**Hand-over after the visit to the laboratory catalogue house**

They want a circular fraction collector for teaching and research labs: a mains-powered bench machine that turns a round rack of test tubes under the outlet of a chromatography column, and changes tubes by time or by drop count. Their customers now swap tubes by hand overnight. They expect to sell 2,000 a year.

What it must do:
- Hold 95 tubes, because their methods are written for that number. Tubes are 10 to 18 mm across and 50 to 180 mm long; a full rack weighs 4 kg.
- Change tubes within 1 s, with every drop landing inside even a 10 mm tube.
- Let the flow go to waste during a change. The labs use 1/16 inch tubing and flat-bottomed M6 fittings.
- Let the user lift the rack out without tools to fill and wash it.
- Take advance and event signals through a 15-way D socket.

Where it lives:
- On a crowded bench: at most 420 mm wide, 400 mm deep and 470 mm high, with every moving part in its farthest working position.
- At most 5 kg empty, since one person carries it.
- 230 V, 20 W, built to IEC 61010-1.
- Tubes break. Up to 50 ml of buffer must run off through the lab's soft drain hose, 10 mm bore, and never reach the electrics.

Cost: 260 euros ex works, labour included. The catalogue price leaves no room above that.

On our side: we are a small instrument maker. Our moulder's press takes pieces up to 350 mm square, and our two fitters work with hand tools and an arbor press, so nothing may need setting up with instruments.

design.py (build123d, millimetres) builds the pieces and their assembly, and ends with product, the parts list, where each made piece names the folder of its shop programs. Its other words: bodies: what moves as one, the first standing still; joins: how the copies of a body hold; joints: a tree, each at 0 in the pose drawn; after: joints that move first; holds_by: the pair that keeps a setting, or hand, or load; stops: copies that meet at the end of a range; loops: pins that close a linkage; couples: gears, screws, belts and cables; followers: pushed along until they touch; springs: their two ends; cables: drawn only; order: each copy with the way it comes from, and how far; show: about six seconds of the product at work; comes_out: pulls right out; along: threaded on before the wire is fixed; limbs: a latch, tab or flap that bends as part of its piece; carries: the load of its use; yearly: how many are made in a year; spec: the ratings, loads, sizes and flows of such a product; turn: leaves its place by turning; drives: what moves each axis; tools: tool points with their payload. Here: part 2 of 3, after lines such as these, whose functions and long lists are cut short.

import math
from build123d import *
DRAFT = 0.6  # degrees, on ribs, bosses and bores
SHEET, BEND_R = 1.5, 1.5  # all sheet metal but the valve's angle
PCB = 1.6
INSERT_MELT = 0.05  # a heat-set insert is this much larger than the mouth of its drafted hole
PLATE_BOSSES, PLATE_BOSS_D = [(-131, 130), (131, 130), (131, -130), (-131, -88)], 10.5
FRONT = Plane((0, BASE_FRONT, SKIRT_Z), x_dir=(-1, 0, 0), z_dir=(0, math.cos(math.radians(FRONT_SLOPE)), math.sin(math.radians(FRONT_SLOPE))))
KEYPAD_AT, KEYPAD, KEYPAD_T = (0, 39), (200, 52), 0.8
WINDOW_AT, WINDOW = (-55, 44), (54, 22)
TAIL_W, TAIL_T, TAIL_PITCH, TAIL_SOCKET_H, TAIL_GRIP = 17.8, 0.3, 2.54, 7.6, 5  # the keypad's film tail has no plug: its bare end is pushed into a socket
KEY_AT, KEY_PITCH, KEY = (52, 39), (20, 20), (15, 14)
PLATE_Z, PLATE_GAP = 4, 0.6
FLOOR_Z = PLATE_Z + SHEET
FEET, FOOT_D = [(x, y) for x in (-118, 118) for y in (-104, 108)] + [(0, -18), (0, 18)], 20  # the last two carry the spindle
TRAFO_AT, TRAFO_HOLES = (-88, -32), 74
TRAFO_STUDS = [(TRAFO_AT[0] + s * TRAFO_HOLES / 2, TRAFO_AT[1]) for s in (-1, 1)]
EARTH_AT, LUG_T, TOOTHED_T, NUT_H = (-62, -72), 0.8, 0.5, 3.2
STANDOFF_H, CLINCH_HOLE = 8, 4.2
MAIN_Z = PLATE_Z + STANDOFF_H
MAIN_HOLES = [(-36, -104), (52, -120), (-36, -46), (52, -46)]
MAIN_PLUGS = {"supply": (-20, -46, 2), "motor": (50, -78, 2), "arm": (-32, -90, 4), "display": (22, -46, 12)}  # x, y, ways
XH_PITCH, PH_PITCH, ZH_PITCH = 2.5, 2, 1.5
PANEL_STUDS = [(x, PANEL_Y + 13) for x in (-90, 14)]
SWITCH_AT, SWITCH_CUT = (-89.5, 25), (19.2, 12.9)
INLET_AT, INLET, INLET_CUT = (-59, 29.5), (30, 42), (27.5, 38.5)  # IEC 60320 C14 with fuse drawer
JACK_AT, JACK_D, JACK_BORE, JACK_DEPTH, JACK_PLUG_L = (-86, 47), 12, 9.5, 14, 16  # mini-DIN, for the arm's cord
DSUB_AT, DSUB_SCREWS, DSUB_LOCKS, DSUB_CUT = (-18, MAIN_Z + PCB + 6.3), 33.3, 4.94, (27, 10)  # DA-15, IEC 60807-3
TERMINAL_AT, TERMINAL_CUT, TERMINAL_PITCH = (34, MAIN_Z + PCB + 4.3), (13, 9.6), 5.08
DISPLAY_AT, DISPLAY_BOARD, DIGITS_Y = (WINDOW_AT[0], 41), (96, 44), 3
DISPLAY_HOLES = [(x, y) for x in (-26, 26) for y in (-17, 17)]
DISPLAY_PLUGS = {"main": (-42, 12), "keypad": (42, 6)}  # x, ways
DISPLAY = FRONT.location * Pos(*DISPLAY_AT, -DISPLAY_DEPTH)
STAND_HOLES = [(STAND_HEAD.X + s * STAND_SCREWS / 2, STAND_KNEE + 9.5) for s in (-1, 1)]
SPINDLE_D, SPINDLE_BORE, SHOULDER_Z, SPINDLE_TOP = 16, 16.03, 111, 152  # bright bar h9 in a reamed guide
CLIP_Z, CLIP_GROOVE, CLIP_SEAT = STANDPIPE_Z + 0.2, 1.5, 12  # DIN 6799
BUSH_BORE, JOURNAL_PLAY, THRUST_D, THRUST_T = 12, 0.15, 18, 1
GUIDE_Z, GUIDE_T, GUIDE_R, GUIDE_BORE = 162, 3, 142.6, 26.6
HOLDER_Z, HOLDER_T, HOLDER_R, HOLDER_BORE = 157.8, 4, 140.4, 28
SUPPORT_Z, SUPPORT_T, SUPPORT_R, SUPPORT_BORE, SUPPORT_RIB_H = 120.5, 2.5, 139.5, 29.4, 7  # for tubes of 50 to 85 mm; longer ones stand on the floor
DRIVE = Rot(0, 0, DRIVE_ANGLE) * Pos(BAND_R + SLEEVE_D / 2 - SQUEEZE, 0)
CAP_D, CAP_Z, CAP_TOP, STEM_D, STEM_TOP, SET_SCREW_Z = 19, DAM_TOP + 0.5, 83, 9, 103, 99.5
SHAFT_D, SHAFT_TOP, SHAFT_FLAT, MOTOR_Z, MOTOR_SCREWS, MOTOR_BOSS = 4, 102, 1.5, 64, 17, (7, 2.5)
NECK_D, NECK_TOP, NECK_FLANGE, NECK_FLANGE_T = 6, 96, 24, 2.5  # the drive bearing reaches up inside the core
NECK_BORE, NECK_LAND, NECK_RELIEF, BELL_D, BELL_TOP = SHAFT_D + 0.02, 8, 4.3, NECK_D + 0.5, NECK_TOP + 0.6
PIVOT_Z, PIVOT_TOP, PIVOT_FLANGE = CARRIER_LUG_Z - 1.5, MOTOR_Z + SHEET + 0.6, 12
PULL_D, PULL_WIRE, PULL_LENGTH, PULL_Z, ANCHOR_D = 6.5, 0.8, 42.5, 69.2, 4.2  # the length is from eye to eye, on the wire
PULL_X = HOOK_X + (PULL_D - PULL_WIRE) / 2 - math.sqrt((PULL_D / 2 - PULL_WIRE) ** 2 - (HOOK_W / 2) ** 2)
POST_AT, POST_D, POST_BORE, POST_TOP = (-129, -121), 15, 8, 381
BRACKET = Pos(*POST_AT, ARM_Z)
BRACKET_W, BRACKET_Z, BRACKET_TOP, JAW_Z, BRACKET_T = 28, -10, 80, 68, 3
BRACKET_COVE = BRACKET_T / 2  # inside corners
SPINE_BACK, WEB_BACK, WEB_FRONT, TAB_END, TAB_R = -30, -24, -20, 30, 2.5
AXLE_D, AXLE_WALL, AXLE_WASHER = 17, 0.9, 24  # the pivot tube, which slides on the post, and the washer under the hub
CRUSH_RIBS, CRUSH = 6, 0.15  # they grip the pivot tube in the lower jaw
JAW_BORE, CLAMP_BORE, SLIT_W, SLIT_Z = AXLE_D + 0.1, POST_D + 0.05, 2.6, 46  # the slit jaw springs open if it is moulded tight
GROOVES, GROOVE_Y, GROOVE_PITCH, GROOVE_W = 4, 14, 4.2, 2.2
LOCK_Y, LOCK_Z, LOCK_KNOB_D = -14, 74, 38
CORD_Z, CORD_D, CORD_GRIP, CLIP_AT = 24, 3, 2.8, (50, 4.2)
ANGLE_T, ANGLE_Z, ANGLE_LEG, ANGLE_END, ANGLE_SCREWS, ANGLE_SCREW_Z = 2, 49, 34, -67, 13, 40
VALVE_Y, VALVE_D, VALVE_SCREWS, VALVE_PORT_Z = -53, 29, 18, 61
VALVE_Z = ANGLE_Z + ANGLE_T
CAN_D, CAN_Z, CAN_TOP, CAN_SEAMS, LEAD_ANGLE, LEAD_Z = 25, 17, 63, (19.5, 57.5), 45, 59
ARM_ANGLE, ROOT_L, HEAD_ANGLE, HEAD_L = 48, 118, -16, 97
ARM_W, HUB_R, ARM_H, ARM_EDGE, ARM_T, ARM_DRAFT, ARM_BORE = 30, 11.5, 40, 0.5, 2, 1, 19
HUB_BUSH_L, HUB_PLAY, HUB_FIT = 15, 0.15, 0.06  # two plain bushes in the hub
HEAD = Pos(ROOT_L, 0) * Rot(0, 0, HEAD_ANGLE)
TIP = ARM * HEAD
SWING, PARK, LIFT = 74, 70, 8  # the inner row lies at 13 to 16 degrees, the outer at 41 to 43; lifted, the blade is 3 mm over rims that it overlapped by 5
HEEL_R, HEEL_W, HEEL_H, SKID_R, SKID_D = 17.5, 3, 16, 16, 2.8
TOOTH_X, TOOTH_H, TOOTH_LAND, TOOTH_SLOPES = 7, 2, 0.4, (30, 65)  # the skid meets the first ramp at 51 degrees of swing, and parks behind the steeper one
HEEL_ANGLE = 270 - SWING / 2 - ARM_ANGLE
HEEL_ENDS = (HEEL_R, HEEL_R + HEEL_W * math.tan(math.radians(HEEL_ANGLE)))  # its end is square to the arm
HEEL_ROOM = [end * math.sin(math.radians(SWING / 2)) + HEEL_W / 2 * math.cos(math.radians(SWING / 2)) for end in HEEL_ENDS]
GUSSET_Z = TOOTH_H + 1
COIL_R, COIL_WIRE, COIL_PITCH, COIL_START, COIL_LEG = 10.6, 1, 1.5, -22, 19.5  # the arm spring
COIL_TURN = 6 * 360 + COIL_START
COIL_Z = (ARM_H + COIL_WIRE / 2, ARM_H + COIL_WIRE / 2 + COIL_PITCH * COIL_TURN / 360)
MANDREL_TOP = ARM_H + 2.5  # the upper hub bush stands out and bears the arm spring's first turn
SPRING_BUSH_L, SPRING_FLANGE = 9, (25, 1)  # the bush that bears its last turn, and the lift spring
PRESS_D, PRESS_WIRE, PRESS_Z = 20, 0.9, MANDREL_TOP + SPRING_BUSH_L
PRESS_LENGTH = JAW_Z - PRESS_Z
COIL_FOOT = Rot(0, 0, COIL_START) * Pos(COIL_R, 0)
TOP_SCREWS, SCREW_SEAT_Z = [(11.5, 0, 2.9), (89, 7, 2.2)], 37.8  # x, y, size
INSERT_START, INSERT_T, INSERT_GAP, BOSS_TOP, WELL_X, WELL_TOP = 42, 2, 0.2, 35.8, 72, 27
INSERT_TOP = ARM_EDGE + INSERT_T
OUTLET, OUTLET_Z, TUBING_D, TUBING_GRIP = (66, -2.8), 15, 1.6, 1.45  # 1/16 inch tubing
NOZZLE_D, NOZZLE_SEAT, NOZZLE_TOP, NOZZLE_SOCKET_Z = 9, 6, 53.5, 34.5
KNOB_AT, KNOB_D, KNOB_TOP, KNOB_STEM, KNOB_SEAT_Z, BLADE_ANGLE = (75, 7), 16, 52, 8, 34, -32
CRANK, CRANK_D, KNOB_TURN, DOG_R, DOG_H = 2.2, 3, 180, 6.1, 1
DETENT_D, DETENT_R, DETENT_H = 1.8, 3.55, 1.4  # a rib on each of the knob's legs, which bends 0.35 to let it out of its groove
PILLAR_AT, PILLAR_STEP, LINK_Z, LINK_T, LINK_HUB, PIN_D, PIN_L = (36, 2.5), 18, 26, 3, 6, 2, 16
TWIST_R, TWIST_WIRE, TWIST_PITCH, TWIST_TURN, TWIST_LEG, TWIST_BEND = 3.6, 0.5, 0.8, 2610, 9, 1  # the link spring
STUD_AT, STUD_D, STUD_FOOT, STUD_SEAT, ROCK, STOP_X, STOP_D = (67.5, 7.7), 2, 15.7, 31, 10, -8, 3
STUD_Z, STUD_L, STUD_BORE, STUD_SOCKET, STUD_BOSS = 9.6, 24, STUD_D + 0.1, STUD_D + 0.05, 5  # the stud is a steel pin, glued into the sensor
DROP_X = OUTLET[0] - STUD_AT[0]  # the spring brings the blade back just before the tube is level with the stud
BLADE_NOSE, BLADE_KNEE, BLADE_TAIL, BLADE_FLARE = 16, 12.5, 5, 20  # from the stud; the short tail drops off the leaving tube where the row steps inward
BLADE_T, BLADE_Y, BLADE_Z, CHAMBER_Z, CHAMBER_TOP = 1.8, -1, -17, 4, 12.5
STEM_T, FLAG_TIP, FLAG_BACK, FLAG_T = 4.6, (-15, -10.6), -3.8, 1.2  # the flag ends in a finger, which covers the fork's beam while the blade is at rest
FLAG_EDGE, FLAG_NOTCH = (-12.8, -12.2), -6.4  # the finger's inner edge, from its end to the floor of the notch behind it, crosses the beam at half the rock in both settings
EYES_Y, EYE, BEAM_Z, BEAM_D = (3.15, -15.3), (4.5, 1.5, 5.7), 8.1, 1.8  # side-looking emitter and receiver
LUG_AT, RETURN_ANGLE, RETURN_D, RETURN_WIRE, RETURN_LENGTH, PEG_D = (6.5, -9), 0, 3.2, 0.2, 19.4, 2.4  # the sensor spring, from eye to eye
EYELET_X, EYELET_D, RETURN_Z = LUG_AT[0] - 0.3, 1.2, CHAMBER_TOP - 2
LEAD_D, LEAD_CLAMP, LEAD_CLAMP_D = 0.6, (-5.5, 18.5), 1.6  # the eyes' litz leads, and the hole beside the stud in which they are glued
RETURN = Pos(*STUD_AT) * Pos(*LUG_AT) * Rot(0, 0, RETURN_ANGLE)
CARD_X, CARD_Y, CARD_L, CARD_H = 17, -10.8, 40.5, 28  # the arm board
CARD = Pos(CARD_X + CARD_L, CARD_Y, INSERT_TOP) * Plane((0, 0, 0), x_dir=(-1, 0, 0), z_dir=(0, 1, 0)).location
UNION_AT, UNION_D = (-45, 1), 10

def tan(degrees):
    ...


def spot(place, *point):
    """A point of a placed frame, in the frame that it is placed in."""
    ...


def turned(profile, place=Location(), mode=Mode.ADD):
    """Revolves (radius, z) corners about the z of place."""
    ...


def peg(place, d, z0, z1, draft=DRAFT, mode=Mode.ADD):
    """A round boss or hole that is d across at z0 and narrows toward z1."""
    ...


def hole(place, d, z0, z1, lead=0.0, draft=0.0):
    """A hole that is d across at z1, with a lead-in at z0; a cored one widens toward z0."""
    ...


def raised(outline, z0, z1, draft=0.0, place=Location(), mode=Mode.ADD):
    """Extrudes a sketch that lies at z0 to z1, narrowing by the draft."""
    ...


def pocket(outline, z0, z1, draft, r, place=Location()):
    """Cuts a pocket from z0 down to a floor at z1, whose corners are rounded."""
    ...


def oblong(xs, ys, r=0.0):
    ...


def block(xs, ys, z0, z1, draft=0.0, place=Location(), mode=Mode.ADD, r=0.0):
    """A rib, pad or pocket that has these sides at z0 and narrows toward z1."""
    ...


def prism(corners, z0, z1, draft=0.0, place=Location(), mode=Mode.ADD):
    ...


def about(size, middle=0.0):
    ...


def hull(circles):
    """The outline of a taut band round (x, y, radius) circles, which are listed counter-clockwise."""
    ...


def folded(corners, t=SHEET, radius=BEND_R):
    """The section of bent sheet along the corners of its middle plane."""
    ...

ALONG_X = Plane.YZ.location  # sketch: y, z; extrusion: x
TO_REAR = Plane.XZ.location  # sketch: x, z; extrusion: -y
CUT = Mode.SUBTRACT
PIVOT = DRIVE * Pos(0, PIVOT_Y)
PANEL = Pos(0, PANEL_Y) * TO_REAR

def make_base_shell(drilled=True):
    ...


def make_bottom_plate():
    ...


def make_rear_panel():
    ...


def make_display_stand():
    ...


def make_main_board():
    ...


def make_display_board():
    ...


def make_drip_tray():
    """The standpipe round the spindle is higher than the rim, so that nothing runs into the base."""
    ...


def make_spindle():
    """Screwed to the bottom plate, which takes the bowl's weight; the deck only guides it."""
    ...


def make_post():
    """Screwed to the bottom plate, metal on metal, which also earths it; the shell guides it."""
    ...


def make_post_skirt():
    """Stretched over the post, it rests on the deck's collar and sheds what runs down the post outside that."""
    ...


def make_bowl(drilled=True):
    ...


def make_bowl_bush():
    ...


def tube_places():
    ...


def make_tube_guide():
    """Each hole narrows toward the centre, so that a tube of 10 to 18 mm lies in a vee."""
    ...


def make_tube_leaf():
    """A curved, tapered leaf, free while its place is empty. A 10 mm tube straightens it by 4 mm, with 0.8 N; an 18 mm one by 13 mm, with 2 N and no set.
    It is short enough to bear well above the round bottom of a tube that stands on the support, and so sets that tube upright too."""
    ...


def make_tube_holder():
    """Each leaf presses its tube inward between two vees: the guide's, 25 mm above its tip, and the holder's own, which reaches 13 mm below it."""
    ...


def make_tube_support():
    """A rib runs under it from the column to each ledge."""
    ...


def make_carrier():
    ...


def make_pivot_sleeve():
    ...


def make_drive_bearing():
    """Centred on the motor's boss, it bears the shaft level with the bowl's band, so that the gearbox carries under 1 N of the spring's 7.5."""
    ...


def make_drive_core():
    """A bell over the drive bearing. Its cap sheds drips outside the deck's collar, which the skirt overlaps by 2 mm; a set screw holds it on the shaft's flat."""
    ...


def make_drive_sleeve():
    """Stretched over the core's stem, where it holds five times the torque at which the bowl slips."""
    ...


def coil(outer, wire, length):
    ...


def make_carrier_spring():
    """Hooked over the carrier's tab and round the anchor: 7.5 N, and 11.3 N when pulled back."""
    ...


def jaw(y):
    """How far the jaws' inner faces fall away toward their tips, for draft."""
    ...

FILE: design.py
def make_bracket():
    half, t = BRACKET_W / 2, BRACKET_T
    with BuildPart() as bracket:
        with BuildSketch() as side:
            Polygon((SPINE_BACK, BRACKET_Z), (half, BRACKET_Z), (half, -jaw(half)), (WEB_FRONT, -jaw(WEB_FRONT)), (WEB_FRONT, JAW_Z + jaw(WEB_FRONT)), (TAB_END - 1, JAW_Z + jaw(TAB_END - 1)),
                    (TAB_END, BRACKET_TOP - 3.5), (GROOVE_Y - 2, BRACKET_TOP), (SPINE_BACK, BRACKET_TOP), align=None)
            fillet(side.vertices().group_by(Axis.X)[0], 7)
        raised(side.sketch, -half, half, place=ALONG_X)
        fillet(bracket.edges().filter_by(Axis.Z).filter_by(lambda e: abs(e.center().Y - half) < 0.01), half - 2)
        fillet(bracket.edges().filter_by(lambda e: abs(e.center().Y - TAB_END + 0.5) < 0.01), TAB_R)
        # Channel in the back, with two bosses for the valve's angle and a notch that grips the cord
        for low, floor in ((BRACKET_Z - t, WEB_BACK), (JAW_Z + t, WEB_FRONT)):
            pocket(oblong(about(BRACKET_W - 2 * t), (low, BRACKET_TOP - t)), -SPINE_BACK, -floor, 1, BRACKET_COVE, TO_REAR)
        for x in about(ANGLE_SCREWS):
            peg(TO_REAR * Pos(x, ANGLE_SCREW_Z), 6.6, -WEB_BACK, -SPINE_BACK)
            hole(TO_REAR * Pos(x, ANGLE_SCREW_Z), 2.2, -SPINE_BACK, -WEB_FRONT, draft=DRAFT)
        block((-half - 1, -half + t + 1), about(CORD_GRIP + 0.1, CORD_Z), -SPINE_BACK, -WEB_BACK, 1, TO_REAR, CUT)
        # Gussets under the top jaw, and the rib that takes the tip of the arm spring's leg
        for x in (-1, 1):
            block((x * (half - t), x * half), (JAW_Z - 5, JAW_Z + 2), -WEB_FRONT + 0.5, -WEB_FRONT - 7, DRAFT, TO_REAR)
        block((COIL_R + COIL_WIRE / 2 - 0.09, half), (COIL_Z[1] - 3, COIL_Z[1] + LIFT + 3), -WEB_FRONT + 0.5, -WEB_FRONT - 7, 3, TO_REAR)
        # Box for the arm's heel: two swing stops, a roof that ends the lift, and the parking tooth with a ramp on each side
        for x, room in zip((-1, 1), HEEL_ROOM):
            block((x * (room - 0.06), x * half), (-2, HEEL_H + LIFT + t - 0.2), -WEB_FRONT + 0.5, 10, DRAFT, TO_REAR)
        block((-half, half), (HEEL_H + LIFT - 0.06, HEEL_H + LIFT + t), -WEB_FRONT + 0.5, 13, DRAFT, TO_REAR)
        # Box and jaws meet the web in a radius; the spring's rib doesn't, as the leg's tip lies in that corner
        roots = bracket.edges().filter_by(lambda e: abs(e.center().Y - WEB_FRONT) < 0.01 and abs(e.center().X) < half - 1 and e.length > BRACKET_W - 2 * t - 1)
        fillet(roots, BRACKET_COVE)
        near, far = about(TOOTH_LAND, TOOTH_X)
        rise, fall = [(TOOTH_H + 0.5) / tan(slope) for slope in TOOTH_SLOPES]
        prism([(near - rise, -0.5), (far + fall, -0.5), (far, TOOTH_H), (near, TOOTH_H)], -WEB_FRONT + 0.5, 11, DRAFT, TO_REAR)
        hole(Pos(), 2 * HUB_R + 2.6, 0.05, ARM_H)
        # Coring round both bores, and the grip grooves of the thumb tab
        pocket(hull([(0, 0, half - 2.4), *[(x, WEB_FRONT + 0.5, 2) for x in about(BRACKET_W - 8.8)]]), BRACKET_Z, -t - 0.3, 1, BRACKET_COVE)
        peg(Pos(), JAW_BORE + 3.8, -t, BRACKET_Z, 1)
        pocket(oblong(about(BRACKET_W - 4.6), (LOCK_Y + 5.8, GROOVE_Y - GROOVE_W / 2 - 2), 2), BRACKET_TOP, JAW_Z + t, 1, BRACKET_COVE)
        peg(Pos(), CLAMP_BORE + 5.1, JAW_Z + 1, BRACKET_TOP, 1)
        for k in range(GROOVES):
            pocket(oblong(about(BRACKET_W - 2 * t), about(GROOVE_W, GROOVE_Y + k * GROOVE_PITCH)), BRACKET_TOP, JAW_Z + t + 0.5, 1, 0.4 * GROOVE_W)
        hole(Pos(), JAW_BORE, BRACKET_Z, 0.1, 0.4, DRAFT)
        for k in range(CRUSH_RIBS):
            block((AXLE_D / 2 - CRUSH, JAW_BORE / 2 + 1), about(1.2), -0.3, BRACKET_Z + 1, DRAFT, Rot(0, 0, 360 / CRUSH_RIBS * k))
        hole(Pos(), CLAMP_BORE, BRACKET_TOP, JAW_Z - 0.1, 0.6, DRAFT)
        # The clamp: a slit behind the post, and the lock screw across it
        block(about(SLIT_W + 0.4), (SLIT_Z, BRACKET_TOP + 2), -SPINE_BACK, 6, DRAFT, TO_REAR, CUT)
        lock = Pos(0, LOCK_Y, LOCK_Z) * ALONG_X
        hole(lock, 6.4, -half, 0, draft=DRAFT)
        hole(lock, 6.4, half, 0, draft=DRAFT)
        hole(lock, 6.85 - INSERT_MELT, half, half - 8, draft=DRAFT)
    return bracket.part


def make_pivot_tube():
    """Pressed through the lower jaw and up to the top one, it keeps arm and springs in the bracket when that is off the post; in use the post inside it takes the side load."""
    r, bore = AXLE_D / 2, AXLE_D / 2 - AXLE_WALL
    with BuildPart() as tube:
        turned([(bore, BRACKET_Z), (r, BRACKET_Z), (r, JAW_Z - 1), (r - 0.4, JAW_Z), (bore, JAW_Z)])
    return tube.part


def make_valve_angle():
    y, z = SPINE_BACK - ANGLE_T / 2, ANGLE_Z + ANGLE_T / 2
    with BuildPart() as angle:
        raised(folded([(y, ANGLE_LEG), (y, z), (ANGLE_END, z)], ANGLE_T, ANGLE_T), *about(BRACKET_W), place=ALONG_X)
        fillet(angle.edges().filter_by(Axis.Z).group_by(Axis.Y)[0], 10)
        for x in about(ANGLE_SCREWS):
            hole(TO_REAR * Pos(x, ANGLE_SCREW_Z), 3.2, -SPINE_BACK, ANGLE_T - SPINE_BACK)
        for x in about(VALVE_SCREWS):
            hole(Pos(x, VALVE_Y), 3.4, ANGLE_Z, VALVE_Z)
    return angle.part


def wound(r, wire, z, pitch, turn, first_leg, tail):
    """A left-hand torsion spring that starts on +x; tail gives the rest of its wire from the coil's end and level heading."""
    with BuildPart() as spring:
        with BuildLine() as path:
            turns = [Helix(pitch, pitch * min(180, turn - a) / 360, r, center=(0, 0, z + pitch * a / 360), lefthand=True, mode=Mode.PRIVATE).rotate(Axis.Z, -a) for a in range(0, turn, 180)]
            add(turns)
            Line((r, first_leg, z), (r, 0, z))
            add(tail(turns[-1] @ 1, Vector(0, -1, 0).rotate(Axis.Z, -turn)))
        with BuildSketch(Plane((r, first_leg, z), z_dir=(0, -1, 0))):
            Circle(wire / 2)
        sweep(path=path.wire())
    return spring.part


def make_arm_spring():
    """Twists the arm toward the centre with 57 to 68 N mm, 0.31 to 0.37 N at the sensor, of which friction takes 0.08.
    Its first turn bears on a bush that turns with the arm and its last on one that stays with the bracket, so that the legs' forces rub nowhere."""
    return wound(COIL_R, COIL_WIRE, COIL_Z[0], COIL_PITCH, COIL_TURN, COIL_LEG, lambda end, way: [Edge.make_line(end, end + way * COIL_LEG)])


def make_lift_spring():
    """Presses the arm down with 3 N, and so into its parking catch; 5.2 N when it is lifted, 3 mm short of solid."""
    return make_ring(PRESS_D - 2 * PRESS_WIRE, PRESS_D, 0, PRESS_LENGTH)


# ---------------------------------------------------------------- Arm

def arm_plan(inset, hub=True):
    """The arm's outline at its top face, set in by a wall."""
    half, root, bend = ARM_W / 2 - inset, HUB_R - inset, tan(-HEAD_ANGLE / 2)
    start = 0 if hub else INSERT_START
    near = root + (half - root) * start / ROOT_L
    tip = [spot(HEAD, HEAD_L - inset, s * half)[:2] for s in (-1, 1)]
    with BuildSketch() as plan:
        Polygon((start, -near), (ROOT_L - half * bend, -half), *tip, (ROOT_L + half * bend, half), (start, near), align=None)
        fillet(plan.vertices().filter_by(lambda v: abs(v.X - ROOT_L) < 5), 40)
        fillet(plan.vertices().filter_by(lambda v: v.X > ROOT_L + 50), 3.6 - inset)
        if hub:
            Circle(root)
    return plan.sketch


ARM_FLARE = (ARM_H - ARM_EDGE) * tan(ARM_DRAFT)
SPRING_PEG = spot(Rot(0, 0, -ARM_ANGLE) * COIL_FOOT, COIL_WIRE / 2 + 1.5, COIL_LEG - 2.5)[:2]


HEEL_ROOT, HEEL_CORE, SKID = HUB_R - 2, Rot(0, 0, HEEL_ANGLE) * Pos(11.9, 2), Rot(0, 0, HEEL_ANGLE) * Pos(SKID_R, 0)
HEEL_GUSSET = [(HEEL_ROOT, 0), (HEEL_ENDS[1] - 1, 0), (HEEL_ENDS[1], HEEL_W / 2), (HEEL_ROOT, HEEL_W / 2 + (HEEL_ENDS[1] - HEEL_ROOT) * tan(SWING / 2 - 2))]


def dog_track():
    """The half turn in which the knob's dog runs; its ends are the knob's stops."""
    with BuildSketch() as track:
        Circle(DOG_R + 0.3)
        with Locations((-KNOB_D / 2 - CRANK_D / 2, 0)):
            Rectangle(KNOB_D, KNOB_D, mode=CUT)
    return track.sketch


def arm_room():
    with BuildPart() as room:
        raised(arm_plan(ARM_T - ARM_FLARE), ARM_EDGE, ARM_H - ARM_T, ARM_DRAFT)
        peg(Pos(), 2 * HUB_R + 1, ARM_H, 0, mode=CUT)
        fillet(room.edges().group_by(Axis.Z)[-1], ARM_T / 2)
    return room.part


def make_arm_shell(drilled=True):
    ceiling = ARM_H - ARM_T
    with BuildPart() as shell:
        raised(arm_plan(-ARM_FLARE), ARM_EDGE, ARM_H, ARM_DRAFT)
        fillet(shell.edges().group_by(Axis.Z)[-1], 1.5)
        add(arm_room(), mode=CUT)
        # Hub: the heel with its gusset, the skid that rides over the parking tooth, and the peg for the arm spring
        low, high = about(HEEL_W)
        prism([(HUB_R - 1, low), (HEEL_ENDS[0], low), (HEEL_ENDS[1], high), (HUB_R - 1, high)], GUSSET_Z, HEEL_H, DRAFT, Rot(0, 0, HEEL_ANGLE))
        prism(HEEL_GUSSET, GUSSET_Z, HEEL_H, DRAFT, Rot(0, 0, HEEL_ANGLE))
        with BuildPart() as skid:
            peg(SKID, SKID_D, GUSSET_Z, ARM_EDGE)
            fillet(skid.edges().sort_by(Axis.Z)[0], SKID_D / 2 - 0.1)
        peg(HEEL_CORE, 2.8, 0, HEEL_H - 2, mode=CUT)
        peg(Pos(*SPRING_PEG), 3, ARM_H, ARM_H + 3.5)
        hole(Pos(), ARM_BORE - 1.2, ARM_EDGE, ARM_H, 0.6, DRAFT)
        if drilled:
            hole(Pos(), ARM_BORE, ARM_EDGE, ARM_H, 0.3)
        # The insert's three screws
        for x, y, size in TOP_SCREWS:
            peg(HEAD * Pos(x, y), 2 * size + 3.4, ceiling, BOSS_TOP)
            hole(HEAD * Pos(x, y), 2 * size + 0.2, ARM_H, SCREW_SEAT_Z)
            hole(HEAD * Pos(x, y), size + 0.3, ARM_H, BOSS_TOP)
        peg(Pos(WELL_X, 0), 6.6, ceiling, WELL_TOP)
        hole(Pos(WELL_X, 0), 2.2, WELL_TOP, ceiling, draft=DRAFT)
        # Upper bearing of the link's pin, collars for the knob, with its detent grooves, and for the tubing holder, and the fork that traps the board
        peg(HEAD * Pos(*PILLAR_AT), 5.5, ceiling, LINK_Z + LINK_HUB + 0.2)
        hole(HEAD * Pos(*PILLAR_AT), PIN_D + 0.12, LINK_Z + LINK_HUB + 0.2, ceiling, 0.3, DRAFT)
        for at, bore, wall, z in ((KNOB_AT, KNOB_STEM + 0.2, 2.4, KNOB_SEAT_Z), (OUTLET, NOZZLE_SEAT, 1.6, NOZZLE_SOCKET_Z)):
            peg(HEAD * Pos(*at), bore + 2 * wall, ceiling, z)
            hole(HEAD * Pos(*at), bore, ARM_H, z, 0.3, DRAFT)
        raised(dog_track(), ARM_H, ARM_H - DOG_H - 0.2, DRAFT, HEAD * Pos(*KNOB_AT), CUT)
        for x in (-DETENT_R, DETENT_R):
            hole(HEAD * Pos(*KNOB_AT) * Pos(x, 0), DETENT_D + 0.04, ARM_H, KNOB_SEAT_Z, draft=DRAFT)
        for x in (CARD_X + 2, CARD_X + CARD_L - 12):
            block(about(1.6, x), (-ARM_W / 2 + 1, CARD_Y + PCB + 2), ceiling, INSERT_TOP + CARD_H - 1.5, DRAFT, HEAD)
            block(about(2, x), (-ARM_W / 2 + 0.5, CARD_Y + 0.1), ceiling, INSERT_TOP + 0.5, DRAFT, HEAD)
            block(about(3, x), (CARD_Y - 0.1, CARD_Y + PCB + 0.1), INSERT_TOP, INSERT_TOP + CARD_H + 0.1, place=HEAD, mode=CUT)
    return shell.part


RETURN_PEG = spot(RETURN, RETURN_LENGTH - (RETURN_WIRE + PEG_D) / 2, 0)[:2]


def make_arm_insert():
    pillar = HEAD * Pos(*PILLAR_AT)
    with BuildPart() as insert:
        raised(arm_plan(ARM_T - ARM_FLARE + INSERT_GAP, hub=False), ARM_EDGE, INSERT_TOP)
        # Window for the sensor's blade and the drops; its slanted edge catches the blade in a knock
        rear, front = STUD_AT[0] - BLADE_NOSE - 2, STUD_AT[0] + BLADE_TAIL + 3
        prism([(rear, 3.9), (front, -1), (front, ARM_W), (rear, ARM_W)], 0, INSERT_TOP, place=HEAD, mode=CUT)
        hole(HEAD * Pos(*OUTLET), 10, 0, INSERT_TOP)
        for x, y, size in TOP_SCREWS:
            peg(HEAD * Pos(x, y), 7.4, INSERT_TOP, BOSS_TOP)
            peg(HEAD * Pos(x, y), 4.4, ARM_EDGE, BOSS_TOP - 11, mode=CUT)
            hole(HEAD * Pos(x, y), round(0.74 * size, 1), BOSS_TOP, BOSS_TOP - 11, draft=DRAFT)
        peg(Pos(WELL_X, 0), 10.4, INSERT_TOP, WELL_TOP)
        peg(Pos(WELL_X, 0), 7.2, ARM_EDGE, WELL_TOP - 2, mode=CUT)
        hole(Pos(WELL_X, 0), 3.2, WELL_TOP, WELL_TOP - 2)
        # Pillar of the link, with a step for the torsion spring and the bar for its leg
        peg(pillar, 9, INSERT_TOP, PILLAR_STEP)
        peg(pillar, 5.6, PILLAR_STEP, LINK_Z)
        peg(pillar, 5, ARM_EDGE, PILLAR_STEP - 2, mode=CUT)
        hole(pillar, PIN_D + 0.04, LINK_Z, PILLAR_STEP - 2, 0.3, DRAFT)
        block((-TWIST_LEG - 0.5, -5.5), (TWIST_R + TWIST_WIRE / 2 - 0.16, TWIST_R + 2.6), INSERT_TOP, PILLAR_STEP + 2, DRAFT, pillar)
        # Two ribs that grip the cord
        for side in (-1, 1):
            block(about(5), (side * (CORD_GRIP / 2 - 0.1), side * (CORD_GRIP / 2 + 2)), INSERT_TOP, 15.5, DRAFT, Pos(*CLIP_AT))
        # Projection for the tension spring, and the stops that the board is laid against
        peg(HEAD * Pos(*RETURN_PEG), PEG_D + 1.2, INSERT_TOP, RETURN_Z - RETURN_D / 2)
        peg(HEAD * Pos(*RETURN_PEG), PEG_D, RETURN_Z - RETURN_D / 2, RETURN_Z + 3)
        for xs in ((CARD_X - 1.7, CARD_X + 2), (CARD_X + CARD_L - 12, CARD_X + CARD_L - 10)):
            block(xs, (CARD_Y, CARD_Y + PCB + 1.7), INSERT_TOP, INSERT_TOP + 3, place=HEAD)
        block((CARD_X + CARD_L - 1, CARD_X + CARD_L + 1.5), (CARD_Y, CARD_Y + PCB + 1.7), INSERT_TOP, INSERT_TOP + 1.2, place=HEAD)
        block((CARD_X - 0.1, CARD_X + CARD_L + 0.1), (CARD_Y - 1, CARD_Y + PCB + 0.1), INSERT_TOP, INSERT_TOP + 4, place=HEAD, mode=CUT)
    return insert.part


CRANK_AT = (KNOB_AT[0], KNOB_AT[1] + CRANK)
SLOT_ANGLE = math.degrees(math.atan2(CRANK_AT[1] - PILLAR_AT[1], CRANK_AT[0] - PILLAR_AT[0]))
SLOT_L = math.dist(CRANK_AT, PILLAR_AT) - math.dist(KNOB_AT, PILLAR_AT) + CRANK + 0.6
TWIST_AT = Pos(*PILLAR_AT) * Rot(0, 0, 90)
TWIST_EYE = (PILLAR_AT[0] + TWIST_R, PILLAR_AT[1] - TWIST_BEND)


def make_link(drilled=True):
    """Its spring keeps the slot's flank on the knob's pin, which is near dead centre in both settings. A thin steel stud in a long boss keeps the sensor's friction to 0.3 N mm."""
    stop = Pos(*STUD_AT)
    with BuildPart() as link:
        raised(hull([(*PILLAR_AT, 5.4), (*STUD_AT, 4), (*CRANK_AT, 3.4), (STUD_AT[0] + STOP_X, STUD_AT[1] + 0.7, 4)]), LINK_Z, LINK_Z + LINK_T)
        peg(Pos(*PILLAR_AT), 5.2, LINK_Z + LINK_T, LINK_Z + LINK_HUB)
        for z0, z1 in ((LINK_Z + LINK_T, STUD_SEAT), (LINK_Z, STUD_FOOT)):
            peg(stop, STUD_BOSS, z0, z1)
        hole(Pos(*PILLAR_AT), PIN_D - 0.02, LINK_Z + LINK_HUB, LINK_Z)
        hole(stop, STUD_D - 0.5, STUD_FOOT, STUD_SEAT, 0.5, DRAFT)
        if drilled:
            hole(stop, STUD_BORE, STUD_FOOT, STUD_SEAT)
        hole(Pos(*TWIST_EYE), 1, LINK_Z, LINK_Z + LINK_T)
        with BuildSketch() as slots:
            with Locations(Pos(*CRANK_AT) * Rot(0, 0, SLOT_ANGLE) * Pos(0.3 - SLOT_L / 2, 0.1)):  # the pin lies on the sprung flank
                SlotCenterToCenter(SLOT_L, CRANK_D + 0.1)
            with Locations(stop * Rot(0, 0, -ROCK / 2) * Pos(STOP_X * math.cos(math.radians(ROCK / 2)), 0)):
                SlotCenterToCenter(-2 * STOP_X * math.sin(math.radians(ROCK / 2)) - 0.2, STOP_D + 0.2, rotation=90)
        raised(slots.sketch, LINK_Z, LINK_Z + LINK_T, mode=CUT)
    return link.part


def make_link_spring():
    """Its straight leg lies behind the bar, its axial end in the link; wound on by half a turn."""
    def tail(end, way):
        top = end + (way + Vector(0, 0, 1)) * TWIST_BEND
        return [Edge.make_tangent_arc(end, way, top), Edge.make_line(top, (top.X, top.Y, LINK_Z + LINK_T - 0.4))]
    return wound(TWIST_R, TWIST_WIRE, PILLAR_STEP + TWIST_WIRE / 2, TWIST_PITCH, TWIST_TURN, TWIST_LEG, tail)


NOSE_AT = (BLADE_T / 2 - BLADE_NOSE, BLADE_Y + (BLADE_NOSE - BLADE_T / 2 - BLADE_KNEE) * tan(BLADE_FLARE))


def make_tube_sensor(drilled=True):
    """An arriving tube rocks the blade, whose flag then uncovers the light fork's beam; the blade swings back when the tube is under the outlet. The plastic is filled, and opaque to infrared."""
    foot, r, drop = STUD_FOOT - 0.2, BLADE_T / 2, Pos(DROP_X, 0)
    with BuildPart() as sensor:
        raised(hull([(BLADE_TAIL - r, BLADE_Y, r), (*NOSE_AT, r), (-BLADE_KNEE, BLADE_Y, r)]), CHAMBER_Z, BLADE_Z, DRAFT)
        block((STOP_X - 2.4, 3.5), about(STEM_T), CHAMBER_Z, foot, DRAFT)
        block((STOP_X - 2.2, -3.3), about(STEM_T - 0.4), foot, LINK_Z - 0.3, DRAFT)
        peg(Pos(STOP_X, 0), STOP_D, LINK_Z - 0.3, LINK_Z + LINK_T - 0.3, 0)
        # Drop chamber, wider on the side that rocks toward the drop, with open seats for the two eyes and a bore for their beam
        prism([(-4.5, 0), (-4.5, -13), (-3.7, -16.1), (3.7, -16.1), (6, -13), (6, 1.5), (3.7, 4), (-3.7, 4)], CHAMBER_Z, CHAMBER_TOP, DRAFT, drop)
        block((-3.2, 4.8), (-13.4, -STEM_T / 2), CHAMBER_TOP, CHAMBER_Z, DRAFT, drop, CUT, r=1)
        for y in EYES_Y:
            block(about(EYE[0] + 0.2), (y - math.copysign(EYE[1] / 2 + 0.1, y), y + math.copysign(2, y)), CHAMBER_TOP, CHAMBER_TOP - EYE[2], DRAFT, drop, CUT)
        # Flag for the light fork, and the lug for the tension spring
        prism([FLAG_TIP, (FLAG_EDGE[0], FLAG_TIP[1]), (FLAG_EDGE[1], FLAG_NOTCH), (DROP_X - 4, FLAG_NOTCH), (DROP_X - 4, FLAG_BACK), (FLAG_TIP[0], FLAG_BACK)], CHAMBER_TOP - FLAG_T, CHAMBER_TOP)
        block((DROP_X + 5.5, EYELET_X + EYELET_D + 0.6), about(1.2, LUG_AT[1]), CHAMBER_Z, CHAMBER_TOP, DRAFT)
        if drilled:
            turned([(0, STUD_Z - STUD_SOCKET / 2 * tan(31)), (STUD_SOCKET / 2, STUD_Z), (STUD_SOCKET / 2, foot), (0, foot)], mode=CUT)
            hole(TO_REAR * Pos(*LEAD_CLAMP), LEAD_CLAMP_D, *about(STEM_T))
            hole(TO_REAR * Pos(DROP_X, BEAM_Z), BEAM_D, 18, -EYES_Y[0])
            hole(TO_REAR * Pos(EYELET_X, RETURN_Z), EYELET_D, 18, 0)
    return sensor.part


def make_sensor_spring():
    """Hooked in the sensor's lug and over the insert's projection: 0.10 to 0.14 N on a lever of 9 to 11 mm, which is 0.9 to 1.5 N mm."""
    return coil(RETURN_D, RETURN_WIRE, RETURN_LENGTH)


def make_size_knob():
    """The ribs on its legs click into the arm's grooves in both settings, and hold about 30 N mm."""
    r, foot = KNOB_STEM / 2, KNOB_SEAT_Z - 2
    with BuildPart() as knob:
        # Stem: a web that carries the crank pin and the stop dog, between two snap legs
        turned([(0, foot), (r - 0.3, foot), (r + 0.5, KNOB_SEAT_Z - 0.6), (r + 0.5, KNOB_SEAT_Z - 0.2), (r, KNOB_SEAT_Z - 0.2), (r, ARM_H), (0, ARM_H)])
        block(about(KNOB_D), about(4), foot, ARM_H, mode=Mode.INTERSECT)
        block(about(5.6), about(5), foot, ARM_H, mode=CUT)
        with BuildSketch() as web:
            Circle(r)
            Rectangle(CRANK_D + 0.2, KNOB_D, mode=Mode.INTERSECT)
        raised(web.sketch, ARM_H, foot, DRAFT)
        for x in (-DETENT_R, DETENT_R):
            turned([(0, KNOB_SEAT_Z - 0.4), (DETENT_D / 2, KNOB_SEAT_Z - 0.4), (DETENT_D / 2, KNOB_SEAT_Z + DETENT_H - 0.4), (0.4, KNOB_SEAT_Z + DETENT_H), (0, KNOB_SEAT_Z + DETENT_H)], Pos(x, 0))
        block(about(CRANK_D), (-DOG_R + 0.1, 0), ARM_H, ARM_H - DOG_H, DRAFT)
        peg(Pos(0, CRANK), CRANK_D, foot, LINK_Z + 0.4)
        turned([(0, ARM_H), (KNOB_D / 2, ARM_H), (KNOB_D / 2, ARM_H + 1.5), (2, ARM_H + 2.6), (0, ARM_H + 2.6)])
        block(about(4), about(KNOB_D - 0.8), ARM_H + 1, KNOB_TOP, 2, Rot(0, 0, BLADE_ANGLE), r=1.6)
        fillet(knob.edges().group_by(Axis.Z)[-1], 0.8)
    return knob.part


def make_tubing_holder():
    """Its nose pinches the tubing; six crush ribs hold it in the arm."""
    r, seat, nose, grip = NOZZLE_D / 2, NOZZLE_SEAT / 2 - 0.1, OUTLET_Z + 2, TUBING_GRIP / 2
    flare = (ARM_H - NOZZLE_SOCKET_Z) * tan(DRAFT)
    with BuildPart() as holder:
        turned([(grip, nose), (1.6, nose), (1.9, nose + 3), (2.1, NOZZLE_SOCKET_Z - 1.5), (seat, NOZZLE_SOCKET_Z - 0.5), (seat + flare, ARM_H), (r, ARM_H), (r - 0.2, NOZZLE_TOP - 0.6),
                (r - 0.8, NOZZLE_TOP), (2.2, NOZZLE_TOP), (1.25, ARM_H), (1, nose + 5), (grip, nose + 2.8)])
        for k in range(6):
            block((seat - 0.4, seat + 0.2 + flare), about(0.8), ARM_H, NOZZLE_SOCKET_Z, DRAFT, Rot(0, 0, 60 * k))
        block(about(NOZZLE_D + 2), about(1.8), NOZZLE_TOP, NOZZLE_TOP - 2.5, 2, mode=CUT)
    return holder.part


# ---------------------------------------------------------------- Bought parts

def make_screw(d, length, tapping=False):
    """Cross-recessed pan head, ISO 7045, or a thread-forming screw."""
    head, high = (1.9 * d, 0.83 * d) if tapping else ({3: 5.6, 4: 8}[d], {3: 2.4, 4: 3.1}[d])
    point = (0.1 * d, 0.8 * d) if tapping else (0.38 * d, 0.12 * d)
    with BuildPart() as screw:
        turned([(0, -length), (point[0], -length), (d / 2, point[1] - length), (d / 2, 0), (head / 2, 0), (head / 2, 0.5 * high), (0.32 * head, high), (0, high)])
        for turn in (0, 90):
            block(about(0.55 * head), about(0.22 * d), high, 0.4 * high, place=Rot(0, 0, turn), mode=CUT)
    return screw.part


def hexagon(flats, z0, z1, mode=Mode.ADD, place=Location()):
    with BuildSketch() as outline:
        RegularPolygon(flats / 2, 6, major_radius=False)
    raised(outline.sketch, z0, z1, place=place, mode=mode)


def make_socket_screw(d, length, head, high, key, crown=0.9):
    with BuildPart() as screw:
        turned([(0, -length), (0.4 * d, -length), (d / 2, 0.1 * d - length), (d / 2, 0), (head / 2, 0), (head / 2, high * (2 * crown - 0.9)), (crown * head / 2, high), (0, high)])
        hexagon(key, high, 0.45 * high, CUT)
    return screw.part


def make_set_screw():
    with BuildPart() as screw:
        turned([(0, -3), (1.15, -3), (1.5, -2.65), (1.5, 0), (0, 0)])
        hexagon(1.5, 0, -1.2, CUT)
    return screw.part


def make_nut(d, flats, high):
    with BuildPart() as nut:
        hexagon(flats, 0, high)
        hole(Pos(), d, 0, high)
    return nut.part


def make_ring(bore, outer, z0, z1):
    """Washers, inserts and standoffs."""
    with BuildPart() as ring:
        turned([(bore / 2, z0), (outer / 2, z0), (outer / 2, z1), (bore / 2, z1)])
    return ring.part


def make_rod(d, length):
    """Studs and pins."""
    with BuildPart() as rod:
        turned([(0, 0), (d / 2, 0), (d / 2, length - 0.1 * d), (0.4 * d, length), (0, length)])
    return rod.part


def make_grooved_pin():
    """ISO 8742: three ridges stand up over its middle third."""
    with BuildPart() as pin:
        add(make_rod(PIN_D, PIN_L))
        for k in range(3):
            block((0, PIN_D / 2 + 0.07), about(0.4), PIN_L / 3, 2 * PIN_L / 3, place=Rot(0, 0, 120 * k))
    return pin.part


def make_spring_bush():
    flange, thick = SPRING_FLANGE
    with BuildPart() as bush:
        add(make_ring(AXLE_D + HUB_PLAY, ARM_BORE, 0, SPRING_BUSH_L))
        add(make_ring(AXLE_D + HUB_PLAY, flange, SPRING_BUSH_L - thick, SPRING_BUSH_L))
    return bush.part


def make_tray_clip():
    """DIN 6799."""
    with BuildPart() as clip:
        add(make_ring(CLIP_SEAT, 23, 0, 1.3))
        prism([(0, -5), (12, -3.8), (12, 3.8), (0, 5)], 0, 1.3, mode=CUT)
    return clip.part


def make_clinch_nut():
    with BuildPart() as nut:
        turned([(1.5, -0.9), (2.1, -0.9), (2.1, 0), (3.15, 0), (3.15, 1.5), (1.5, 1.5)])
    return nut.part


def make_foot():
    with BuildPart() as foot:
        peg(Pos(), FOOT_D, 0, -PLATE_Z, 20)
    return foot.part


def make_gearmotor():
    with BuildPart() as motor:
        turned([(0, -52), (12.2, -52), (12.2, -21), (12.5, -21), (12.5, 0), (MOTOR_BOSS[0] / 2, 0), (MOTOR_BOSS[0] / 2, MOTOR_BOSS[1]), (SHAFT_D / 2 + 0.02, MOTOR_BOSS[1]), (SHAFT_D / 2 + 0.02, -6), (0, -6)])
        for y in about(MOTOR_SCREWS):
            hole(Pos(0, y), 3, 0, -5)
            block(about(2), about(0.5, y), -52, -55)
    return motor.part


def make_gearmotor_shaft():
    top = SHAFT_TOP - MOTOR_Z
    with BuildPart() as shaft:
        turned([(0, -6), (SHAFT_D / 2 - 0.01, -6), (SHAFT_D / 2 - 0.01, top - 0.4), (SHAFT_D / 2 - 0.4, top), (0, top)])
        block((SHAFT_FLAT, SHAFT_D), about(SHAFT_D), BELL_TOP - MOTOR_Z, top, mode=CUT)
    return shaft.part


def make_transformer():
    with BuildPart() as trafo:
        block(about(TRAFO_HOLES + 12), about(24), 0, 1, r=3)
        block(about(61), about(23), 1, 51)
        block(about(40), about(44), 10, 42, r=4)
        for x in about(TRAFO_HOLES):
            hole(Pos(x, 0), 4.5, 0, 1)
        for x in (-14, -6, 6, 14):
            block(about(2.8, x), (-27, -22), 37, 37.8)
    return trafo.part


def barbs(xs, width):
    """Catches of a part that snaps into the rear panel."""
    for x in xs:
        out = math.copysign(1, x)
        prism([(x - out, -SHEET - 0.05), (x + 0.6 * out, -SHEET - 0.05), (x - out, -SHEET - 9)], *about(width), place=TO_REAR)


def make_mains_inlet():
    w, h = INLET_CUT[0] - 0.2, INLET_CUT[1] - 0.2
    with BuildPart() as inlet:
        block(about(INLET[0]), about(INLET[1]), 0, 2.5, r=1.5)
        block(about(w), about(h), 0, -20)
        barbs(about(w), 10)
        prism([(-12.2, -17.5), (12.2, -17.5), (12.2, -6), (7, -1), (-7, -1), (-12.2, -6)], 2.5, -14, mode=CUT)
        for x, y in ((-7, -11.3), (0, -7.3), (7, -11.3)):
            block(about(2, x), about(4, y), -14, -2 + 3 * (x == 0))
            block(about(0.8, x), about(4.8, y), -20, -28)
        # Fuse drawer
        block(about(25), (2, 18), 2.5, 1.5, mode=CUT)
        block(about(24), (2.5, 17.5), 1.5, 2.5)
        block(about(8), (15, 17.5), 2.5, 0.8, mode=CUT)
    return inlet.part


def make_mains_switch():
    with BuildPart() as switch:
        block(about(21), about(15), 0, 2)
        block(about(19), about(12.7), 0, -11)
        barbs(about(19), 5)
        prism([(-8.3, 2), (8.3, 2), (8.3, 5), (0, 3), (-8.3, 2.4)], *about(10), place=TO_REAR)
        for x in (-3.5, 3.5):
            block(about(0.8, x), about(4.8), -11, -17)
    return switch.part


def make_cord_socket():
    r, bore = JACK_D / 2 - 0.05, JACK_BORE / 2
    with BuildPart() as socket:
        turned([(0, -JACK_DEPTH), (r - 0.6, -JACK_DEPTH), (r - 0.6, -6), (r + 0.5, -SHEET - 0.05), (r, -SHEET - 0.05), (r, 0), (r + 1.5, 0), (r + 1.5, 1), (bore, 1), (bore, -6), (0, -6)])
    return socket.part

def make_cord_plug():
    r, shell = JACK_D / 2, JACK_BORE / 2 + 0.01
    with BuildPart() as plug:
        turned([(0, -6), (shell, -6), (shell, 1), (r, 1), (r, JACK_PLUG_L - 5), (CORD_D / 2 + 1.5, JACK_PLUG_L), (0, JACK_PLUG_L)])
    return plug.part


def make_remote_socket():
    """DA-15 socket; z = 0 is the panel's back."""
    with BuildPart() as socket:
        block(about(39.2), about(12.6), 0, -11)
        with BuildSketch() as shell:
            Trapezoid(24.7, 7.9, 80, rotation=180)
            fillet(shell.vertices(), 2)
        raised(shell.sketch, 0, 6)
        with BuildSketch(Plane.XY.offset(6)) as contacts:
            for y, count in ((1.42, 8), (-1.42, 7)):
                with Locations((0, y)):
                    with GridLocations(2.77, 0, count, 1):
                        Circle(0.55)
        extrude(contacts.sketch, amount=-4, mode=CUT)
        for x in about(DSUB_SCREWS):
            hole(Pos(x, 0), 2.84, 0, -6)
    return socket.part


def make_jack_screw():
    with BuildPart() as screw:
        hexagon(4.8, 0, 4.8)
        peg(Pos(), 2.84, 0, -6, 0)
        hole(Pos(), 2.84, 4.8, 1)
    return screw.part


def make_valve_header():
    with BuildPart() as header:
        block(about(12), about(8.6), 0, -12)
        block(about(10.4), about(6.4), 0, -8, mode=CUT)
    return header.part


def make_valve_plug():
    with BuildPart() as plug:
        block(about(10.42), about(6.42), 0, -8)
        block(about(10.4), (-4.3, 9), 0, 10)
        for x in about(TERMINAL_PITCH):
            hole(Pos(x, 0), 2.6, 10, 5)
            hole(Plane.XZ.location * Pos(x, 5.5), 3.4, -9, -7)
    return plug.part


def make_connector(ways, pitch=XH_PITCH):
    """A keyed wire-to-board header with its plug."""
    long, wide, high = (ways + 1) * pitch, 2.3 * pitch, 2.8 * pitch
    with BuildPart() as connector:
        block(about(long), about(wide), 0, high)
        block(about(long - 1.6), (-wide / 2 + 0.8, wide / 2 - 0.8), high, high + 2.4)
        block(about(1), (0, wide / 2), high, high + 1.2)
    return connector.part


def make_tail_socket():
    """Its sprung contacts grip the printed tracks of a film tail."""
    with BuildPart() as socket:
        block(about(TAIL_W + TAIL_PITCH), about(2 * TAIL_PITCH), 0, TAIL_SOCKET_H)
        block(about(TAIL_W + 0.2), about(TAIL_T + 0.2), TAIL_SOCKET_H, TAIL_SOCKET_H - TAIL_GRIP, mode=CUT)
        block(about(TAIL_W + 1.4), about(TAIL_T + 1.8), TAIL_SOCKET_H, TAIL_SOCKET_H - 0.8, 45, mode=CUT)
    return socket.part


def make_earth_lug(d):
    with BuildPart() as lug:
        raised(hull([(0, 0, 0.8 * d + 0.8), (d + 5, 0, 2)]), 0, LUG_T)
        block((d + 3, d + 10), about(3.6), 0, 3.2)
        hole(Pos(), d + 0.4, 0, LUG_T)
    return lug.part


def make_keypad():
    with BuildPart() as keypad:
        block(about(KEYPAD[0], KEYPAD_AT[0]), about(KEYPAD[1], KEYPAD_AT[1]), -KEYPAD_T, 0, r=1.5)
        with BuildSketch():
            with Locations(KEY_AT):
                with GridLocations(*KEY_PITCH, 4, 2):
                    RectangleRounded(*KEY, 2)
        extrude(amount=0.5)
        block(about(WINDOW[0] - 2, WINDOW_AT[0]), about(WINDOW[1] - 2, WINDOW_AT[1]), -KEYPAD_T, 0, mode=CUT)
    return keypad.part


def make_box(x, y, z):
    with BuildPart() as box:
        block(about(x), about(y), 0, z)
    return box.part


def make_light_fork():
    with BuildPart() as fork:
        block(about(6.2), about(11.9), 0, 10.8)
        block(about(7), about(3.1), 2.7, 11, mode=CUT)
    return fork.part


def make_lock_knob():
    """z = 0 bears on the bracket."""
    with BuildPart() as knob:
        with BuildSketch(Plane.XY.offset(11)) as wheel:
            Circle(LOCK_KNOB_D / 2)
            with PolarLocations(LOCK_KNOB_D / 2 + 10.4, 7):
                Circle(12, mode=CUT)
            fillet(wheel.vertices(), 4)
        extrude(amount=11)
        with BuildPart(mode=Mode.INTERSECT):
            turned([(0, 11), (LOCK_KNOB_D / 2 - 2, 11), (LOCK_KNOB_D / 2 + 0.5, 13.5), (LOCK_KNOB_D / 2 + 0.5, 18.5), (LOCK_KNOB_D / 2 - 4, 21.6), (0, 22)])
        turned([(0, 0), (6, 0), (7.5, 9), (10, 11), (0, 11)])
    return knob.part


def make_lock_stud():
    with BuildPart() as stud:
        turned([(0, 0), (3, 0), (3, 0.6 - BRACKET_W), (2.4, -BRACKET_W), (0, -BRACKET_W)])
    return stud.part


def make_valve_foot():
    with BuildPart() as foot:
        peg(Pos(), VALVE_D, 0, 4, 0)
        for x in about(VALVE_SCREWS):
            hole(Pos(x, 0), 3, 0, 4)
    return foot.part


def make_valve_body():
    with BuildPart() as body:
        turned([(0, 4), (VALVE_D / 2, 4), (VALVE_D / 2, 16), (VALVE_D / 2 - 1, 17), (0, 17)])
        for turn, d in ((0, 6), (180, 6), (270, 5)):
            hole(Rot(0, 0, turn) * Pos(0, 0, VALVE_PORT_Z - VALVE_Z) * ALONG_X, d, VALVE_D / 2, 7)
    return body.part


def make_valve_coil():
    """A can between its foot ring and its cap, with a grommet for the lead."""
    r = CAN_D / 2
    with BuildPart() as can:
        turned([(0, CAN_Z), (r, CAN_Z), (r, CAN_TOP), (5.5, CAN_TOP), (5.5, CAN_TOP + 1.5), (3.5, CAN_TOP + 1.5), (3.5, CAN_TOP + 3.5), (1.5, CAN_TOP + 3.5), (1.5, CAN_TOP), (0, CAN_TOP)])
        fillet(can.edges().filter_by(GeomType.CIRCLE).filter_by(lambda e: e.radius > r - 1).sort_by(Axis.Z)[-1], 4)
        for z in CAN_SEAMS:
            turned([(r - 0.5, z), (r + 0.5, z - 0.8), (r + 0.5, z + 0.8)], mode=CUT)
        peg(Rot(0, 0, LEAD_ANGLE) * Pos(0, 0, LEAD_Z) * ALONG_X, 5, r - 3, r + 1, 0)
    return can.part


def make_port_plug():
    """z = 0 is the floor of the port."""
    with BuildPart() as plug:
        turned([(0, 0), (3, 0), (3, 10), (4, 10), (4, 14), (5, 14), (5, 24), (4.2, 25), (0, 25)])
        with BuildSketch(Plane.XY.offset(15)):
            with PolarLocations(5.4, 10):
                Circle(0.9)
        extrude(amount=10, mode=CUT)
    return plug.part


def make_union_nut():
    with BuildPart() as nut:
        turned([(TUBING_D / 2, 0), (4, 0), (4, 4), (2.5, 6), (TUBING_D / 2, 6)])
    return nut.part


# ---------------------------------------------------------------- Assembly

DOWN = Rot(180, 0, 0)
LOCK = BRACKET * Pos(-BRACKET_W / 2, LOCK_Y, LOCK_Z) * Rot(0, -90, 0)
VALVE = BRACKET * Pos(0, VALVE_Y, VALVE_Z)
SENSOR = TIP * Pos(*STUD_AT)
MOTOR = DRIVE * Pos(0, 0, MOTOR_Z)
ARM_CARD = TIP * CARD
UNION = Pos(*UNION_AT, GUIDE_Z + GUIDE_T + UNION_D / 2) * TO_REAR
MAIN_TOP = MAIN_Z + PCB
# The inlet's earth lies lowest on the stud, between toothed washers and under a nut of its own; the panel's lead follows under a second nut
EARTH_LUGS = [Pos(*EARTH_AT, FLOOR_Z + TOOTHED_T + k * (LUG_T + TOOTHED_T + NUT_H)) * Rot(0, 0, angle) for k, angle in enumerate((270, 225))]
PANEL_LUG = Pos(*PANEL_STUDS[0], FLOOR_Z) * Rot(0, 0, 90)

if __name__ == "__main__":
    m3x5, m3x6, tapper = make_screw(3, 5), make_screw(3, 6), make_screw(2.9, 9.5, True)
    standoff, plate_screw, plate_insert = make_ring(3, CLINCH_HOLE, 0, STANDOFF_H), make_socket_screw(5, 8, 9.5, 2.75, 3, 0.55), make_ring(5, 6, -7, 0)
    m4_nut, m4_stud, foot, eye = make_nut(4, 7, NUT_H), make_rod(4, 12), make_foot(), make_box(*EYE)
    m4_washer, m4_lug, m3_washer, m3_nut = make_ring(4.3, 8, 0, TOOTHED_T), make_earth_lug(4), make_ring(3.2, 6, 0, 0.4), make_nut(3, 5.5, 2.4)
    foot_screw, leaf, hub_bush = make_socket_screw(6, 12, 10.5, 3.3, 4, 0.55), make_tube_leaf(), make_ring(AXLE_D + HUB_PLAY, ARM_BORE + HUB_FIT, 0, HUB_BUSH_L)
    assembly = Compound(children=[
        make_base_shell(),  # Base shell-1
        *[Pos(*at, FLOOR_Z) * DOWN * plate_insert for at in PLATE_BOSSES],  # Plate insert
        Pos(0, 0, PLATE_Z) * make_bottom_plate(),  # Bottom plate-1
        *[Pos(*at, PLATE_Z) * DOWN * plate_screw for at in PLATE_BOSSES],  # Plate screw
        *[Pos(*at, PLATE_Z) * foot for at in FEET],  # Foot
        *[Pos(*at, PLATE_Z) * standoff for at in MAIN_HOLES],  # Standoff
        *[DISPLAY * Pos(*at, -STANDOFF_H) * standoff for at in DISPLAY_HOLES],  # Standoff
        *[Pos(*at, PLATE_Z) * m4_stud for at in TRAFO_STUDS + [EARTH_AT]],  # Stud M4
        Pos(*TRAFO_AT, FLOOR_Z) * make_transformer(),  # Transformer-1
        *[Pos(*at, FLOOR_Z + 1) * m4_washer for at in TRAFO_STUDS],  # Toothed washer
        *[Pos(*at, FLOOR_Z + 1 + TOOTHED_T) * m4_nut for at in TRAFO_STUDS],  # Nut M4
        *[place * m4_lug for place in EARTH_LUGS],  # Earth lug
        Pos(*EARTH_AT, FLOOR_Z) * m4_washer,  # Toothed washer-3
        *[place * Pos(0, 0, LUG_T) * m4_washer for place in EARTH_LUGS],  # Toothed washer
        *[place * Pos(0, 0, LUG_T + TOOTHED_T) * m4_nut for place in EARTH_LUGS],  # Nut M4
        make_rear_panel(),  # Rear panel-1
        *[Pos(*at, PLATE_Z - SHEET) * make_rod(3, 8) for at in PANEL_STUDS],  # Stud M3
        PANEL_LUG * make_earth_lug(3),  # Panel lug-1
        *[Pos(*at, z) * m3_washer for at, z in zip(PANEL_STUDS, (FLOOR_Z + LUG_T, FLOOR_Z))],  # Panel washer
        *[Pos(*at, z + 0.4) * m3_nut for at, z in zip(PANEL_STUDS, (FLOOR_Z + LUG_T, FLOOR_Z))],  # Nut M3
        PANEL * Pos(*INLET_AT) * make_mains_inlet(),  # Mains inlet-1
        PANEL * Pos(*SWITCH_AT) * make_mains_switch(),  # Mains switch-1
        PANEL * Pos(*JACK_AT) * make_cord_socket(),  # Cord socket-1
        PANEL * Pos(*JACK_AT) * make_cord_plug(),  # Cord plug-1
        Pos(0, 0, MAIN_Z) * make_main_board(),  # Main board-1
        *[Pos(*at, MAIN_TOP) * m3x6 for at in MAIN_HOLES],  # Board screw
        PANEL * Pos(*DSUB_AT, -SHEET) * make_remote_socket(),  # Remote socket-1
        *[PANEL * Pos(x, DSUB_AT[1]) * make_jack_screw() for x in about(DSUB_SCREWS, DSUB_AT[0])],  # Jack screw
        PANEL * Pos(*TERMINAL_AT) * make_valve_header(),  # Valve header-1
        PANEL * Pos(*TERMINAL_AT) * make_valve_plug(),  # Valve plug-1
        Pos(*MAIN_PLUGS["supply"][:2], MAIN_TOP) * make_connector(MAIN_PLUGS["supply"][2]),  # Supply connector-1
        Pos(*MAIN_PLUGS["motor"][:2], MAIN_TOP) * make_connector(MAIN_PLUGS["motor"][2]),  # Motor connector-1
        Pos(*MAIN_PLUGS["arm"][:2], MAIN_TOP) * make_connector(MAIN_PLUGS["arm"][2]),  # Arm connector-1
        Pos(*MAIN_PLUGS["display"][:2], MAIN_TOP) * make_connector(MAIN_PLUGS["display"][2]),  # Ribbon connector-1
        make_display_stand(),  # Display stand-1
        *[Pos(*at, FLOOR_Z + SHEET) * make_clinch_nut() for at in STAND_HOLES],  # Clinch nut
        *[Pos(*at, PLATE_Z) * DOWN * m3x6 for at in STAND_HOLES],  # Stand screw
        DISPLAY * make_display_board(),  # Display board-1
        *[DISPLAY * Pos(*at, PCB) * m3x6 for at in DISPLAY_HOLES],  # Board screw
        DISPLAY * Pos(0, DIGITS_Y, PCB) * make_box(50.3, 19, 8),  # LED display-1
        DISPLAY * Pos(DISPLAY_PLUGS["main"][0], 0) * DOWN * Rot(0, 0, 90) * make_connector(DISPLAY_PLUGS["main"][1]),  # Ribbon connector-2
        DISPLAY * Pos(DISPLAY_PLUGS["keypad"][0], 0) * DOWN * Rot(0, 0, 90) * make_tail_socket(),  # Keypad connector-1
        FRONT.location * make_keypad(),  # Keypad-1
        FRONT.location * Pos(*WINDOW_AT, -KEYPAD_T) * make_box(WINDOW[0] - 2, WINDOW[1] - 2, KEYPAD_T),  # Keypad window-1
        make_drip_tray(),  # Drip tray-1
        make_spindle(),  # Spindle-1
        Pos(0, 0, CLIP_Z) * make_tray_clip(),  # Tray clip-1
        Pos(0, 0, PLATE_Z) * DOWN * foot_screw,  # Spindle screw-1
        Pos(0, 0, SHOULDER_Z) * make_ring(BUSH_BORE + 0.2, THRUST_D, 0, THRUST_T),  # Thrust washer-1
        Pos(*POST_AT) * make_post(),  # Post-1
        Pos(*POST_AT) * make_post_skirt(),  # Post skirt-1
        Pos(*POST_AT, FLOOR_Z) * make_ring(6, 10, 0, 12),  # Post insert-1
        Pos(*POST_AT, PLATE_Z) * DOWN * foot_screw,  # Post screw-1
        PIVOT * Pos(0, 0, PIVOT_TOP) * DOWN * make_ring(4, 5, -6, 0),  # Pivot insert-1
        PIVOT * make_pivot_sleeve(),  # Pivot sleeve-1
        PIVOT * Pos(0, 0, PIVOT_Z) * DOWN * make_screw(4, 35),  # Pivot screw-1
        DRIVE * make_carrier(),  # Carrier-1
        DRIVE * Pos(PULL_X, 0, PULL_Z) * Rot(0, 0, 180) * ALONG_X * make_carrier_spring(),  # Carrier spring-1
        MOTOR * make_gearmotor(),  # Gearmotor-1
        DRIVE * make_drive_bearing(),  # Drive bearing-1
        *[MOTOR * Pos(0, y, SHEET + NECK_FLANGE_T) * make_screw(3, 8) for y in about(MOTOR_SCREWS)],  # Motor screw
        MOTOR * make_gearmotor_shaft(),  # Gearmotor shaft-1
        DRIVE * make_drive_core(),  # Drive core-1
        DRIVE * Pos(SHAFT_FLAT + 3, 0, SET_SCREW_Z) * Rot(0, 90, 0) * make_set_screw(),  # Set screw-1
        DRIVE * make_drive_sleeve(),  # Drive sleeve-1
        make_bowl(),  # Bowl-1
        make_bowl_bush(),  # Bowl bush-1
        Pos(0, 0, SUPPORT_Z) * make_tube_support(),  # Tube support-1
        Pos(0, 0, HOLDER_Z) * make_tube_holder(),  # Tube holder-1
        *[Pos(0, 0, HOLDER_Z) * place * leaf for place in tube_places()],  # Tube leaf
        Pos(0, 0, GUIDE_Z) * make_tube_guide(),  # Tube guide-1
        BRACKET * make_bracket(),  # Bracket-1
        BRACKET * make_pivot_tube(),  # Pivot tube-1
        BRACKET * make_ring(AXLE_D + 0.2, AXLE_WASHER, 0, ARM_EDGE),  # Hub washer-1
        *[BRACKET * Pos(0, 0, z) * hub_bush for z in (ARM_EDGE, MANDREL_TOP - HUB_BUSH_L)],  # Hub bush
        BRACKET * Pos(0, 0, MANDREL_TOP) * make_spring_bush(),  # Spring bush-1
        BRACKET * Pos(BRACKET_W / 2, LOCK_Y, LOCK_Z) * Rot(0, 90, 0) * make_ring(6, 7, -8, 0),  # Lock insert-1
        LOCK * make_lock_knob(),  # Lock knob-1
        LOCK * make_lock_stud(),  # Lock stud-1
        BRACKET * make_valve_angle(),  # Valve angle-1
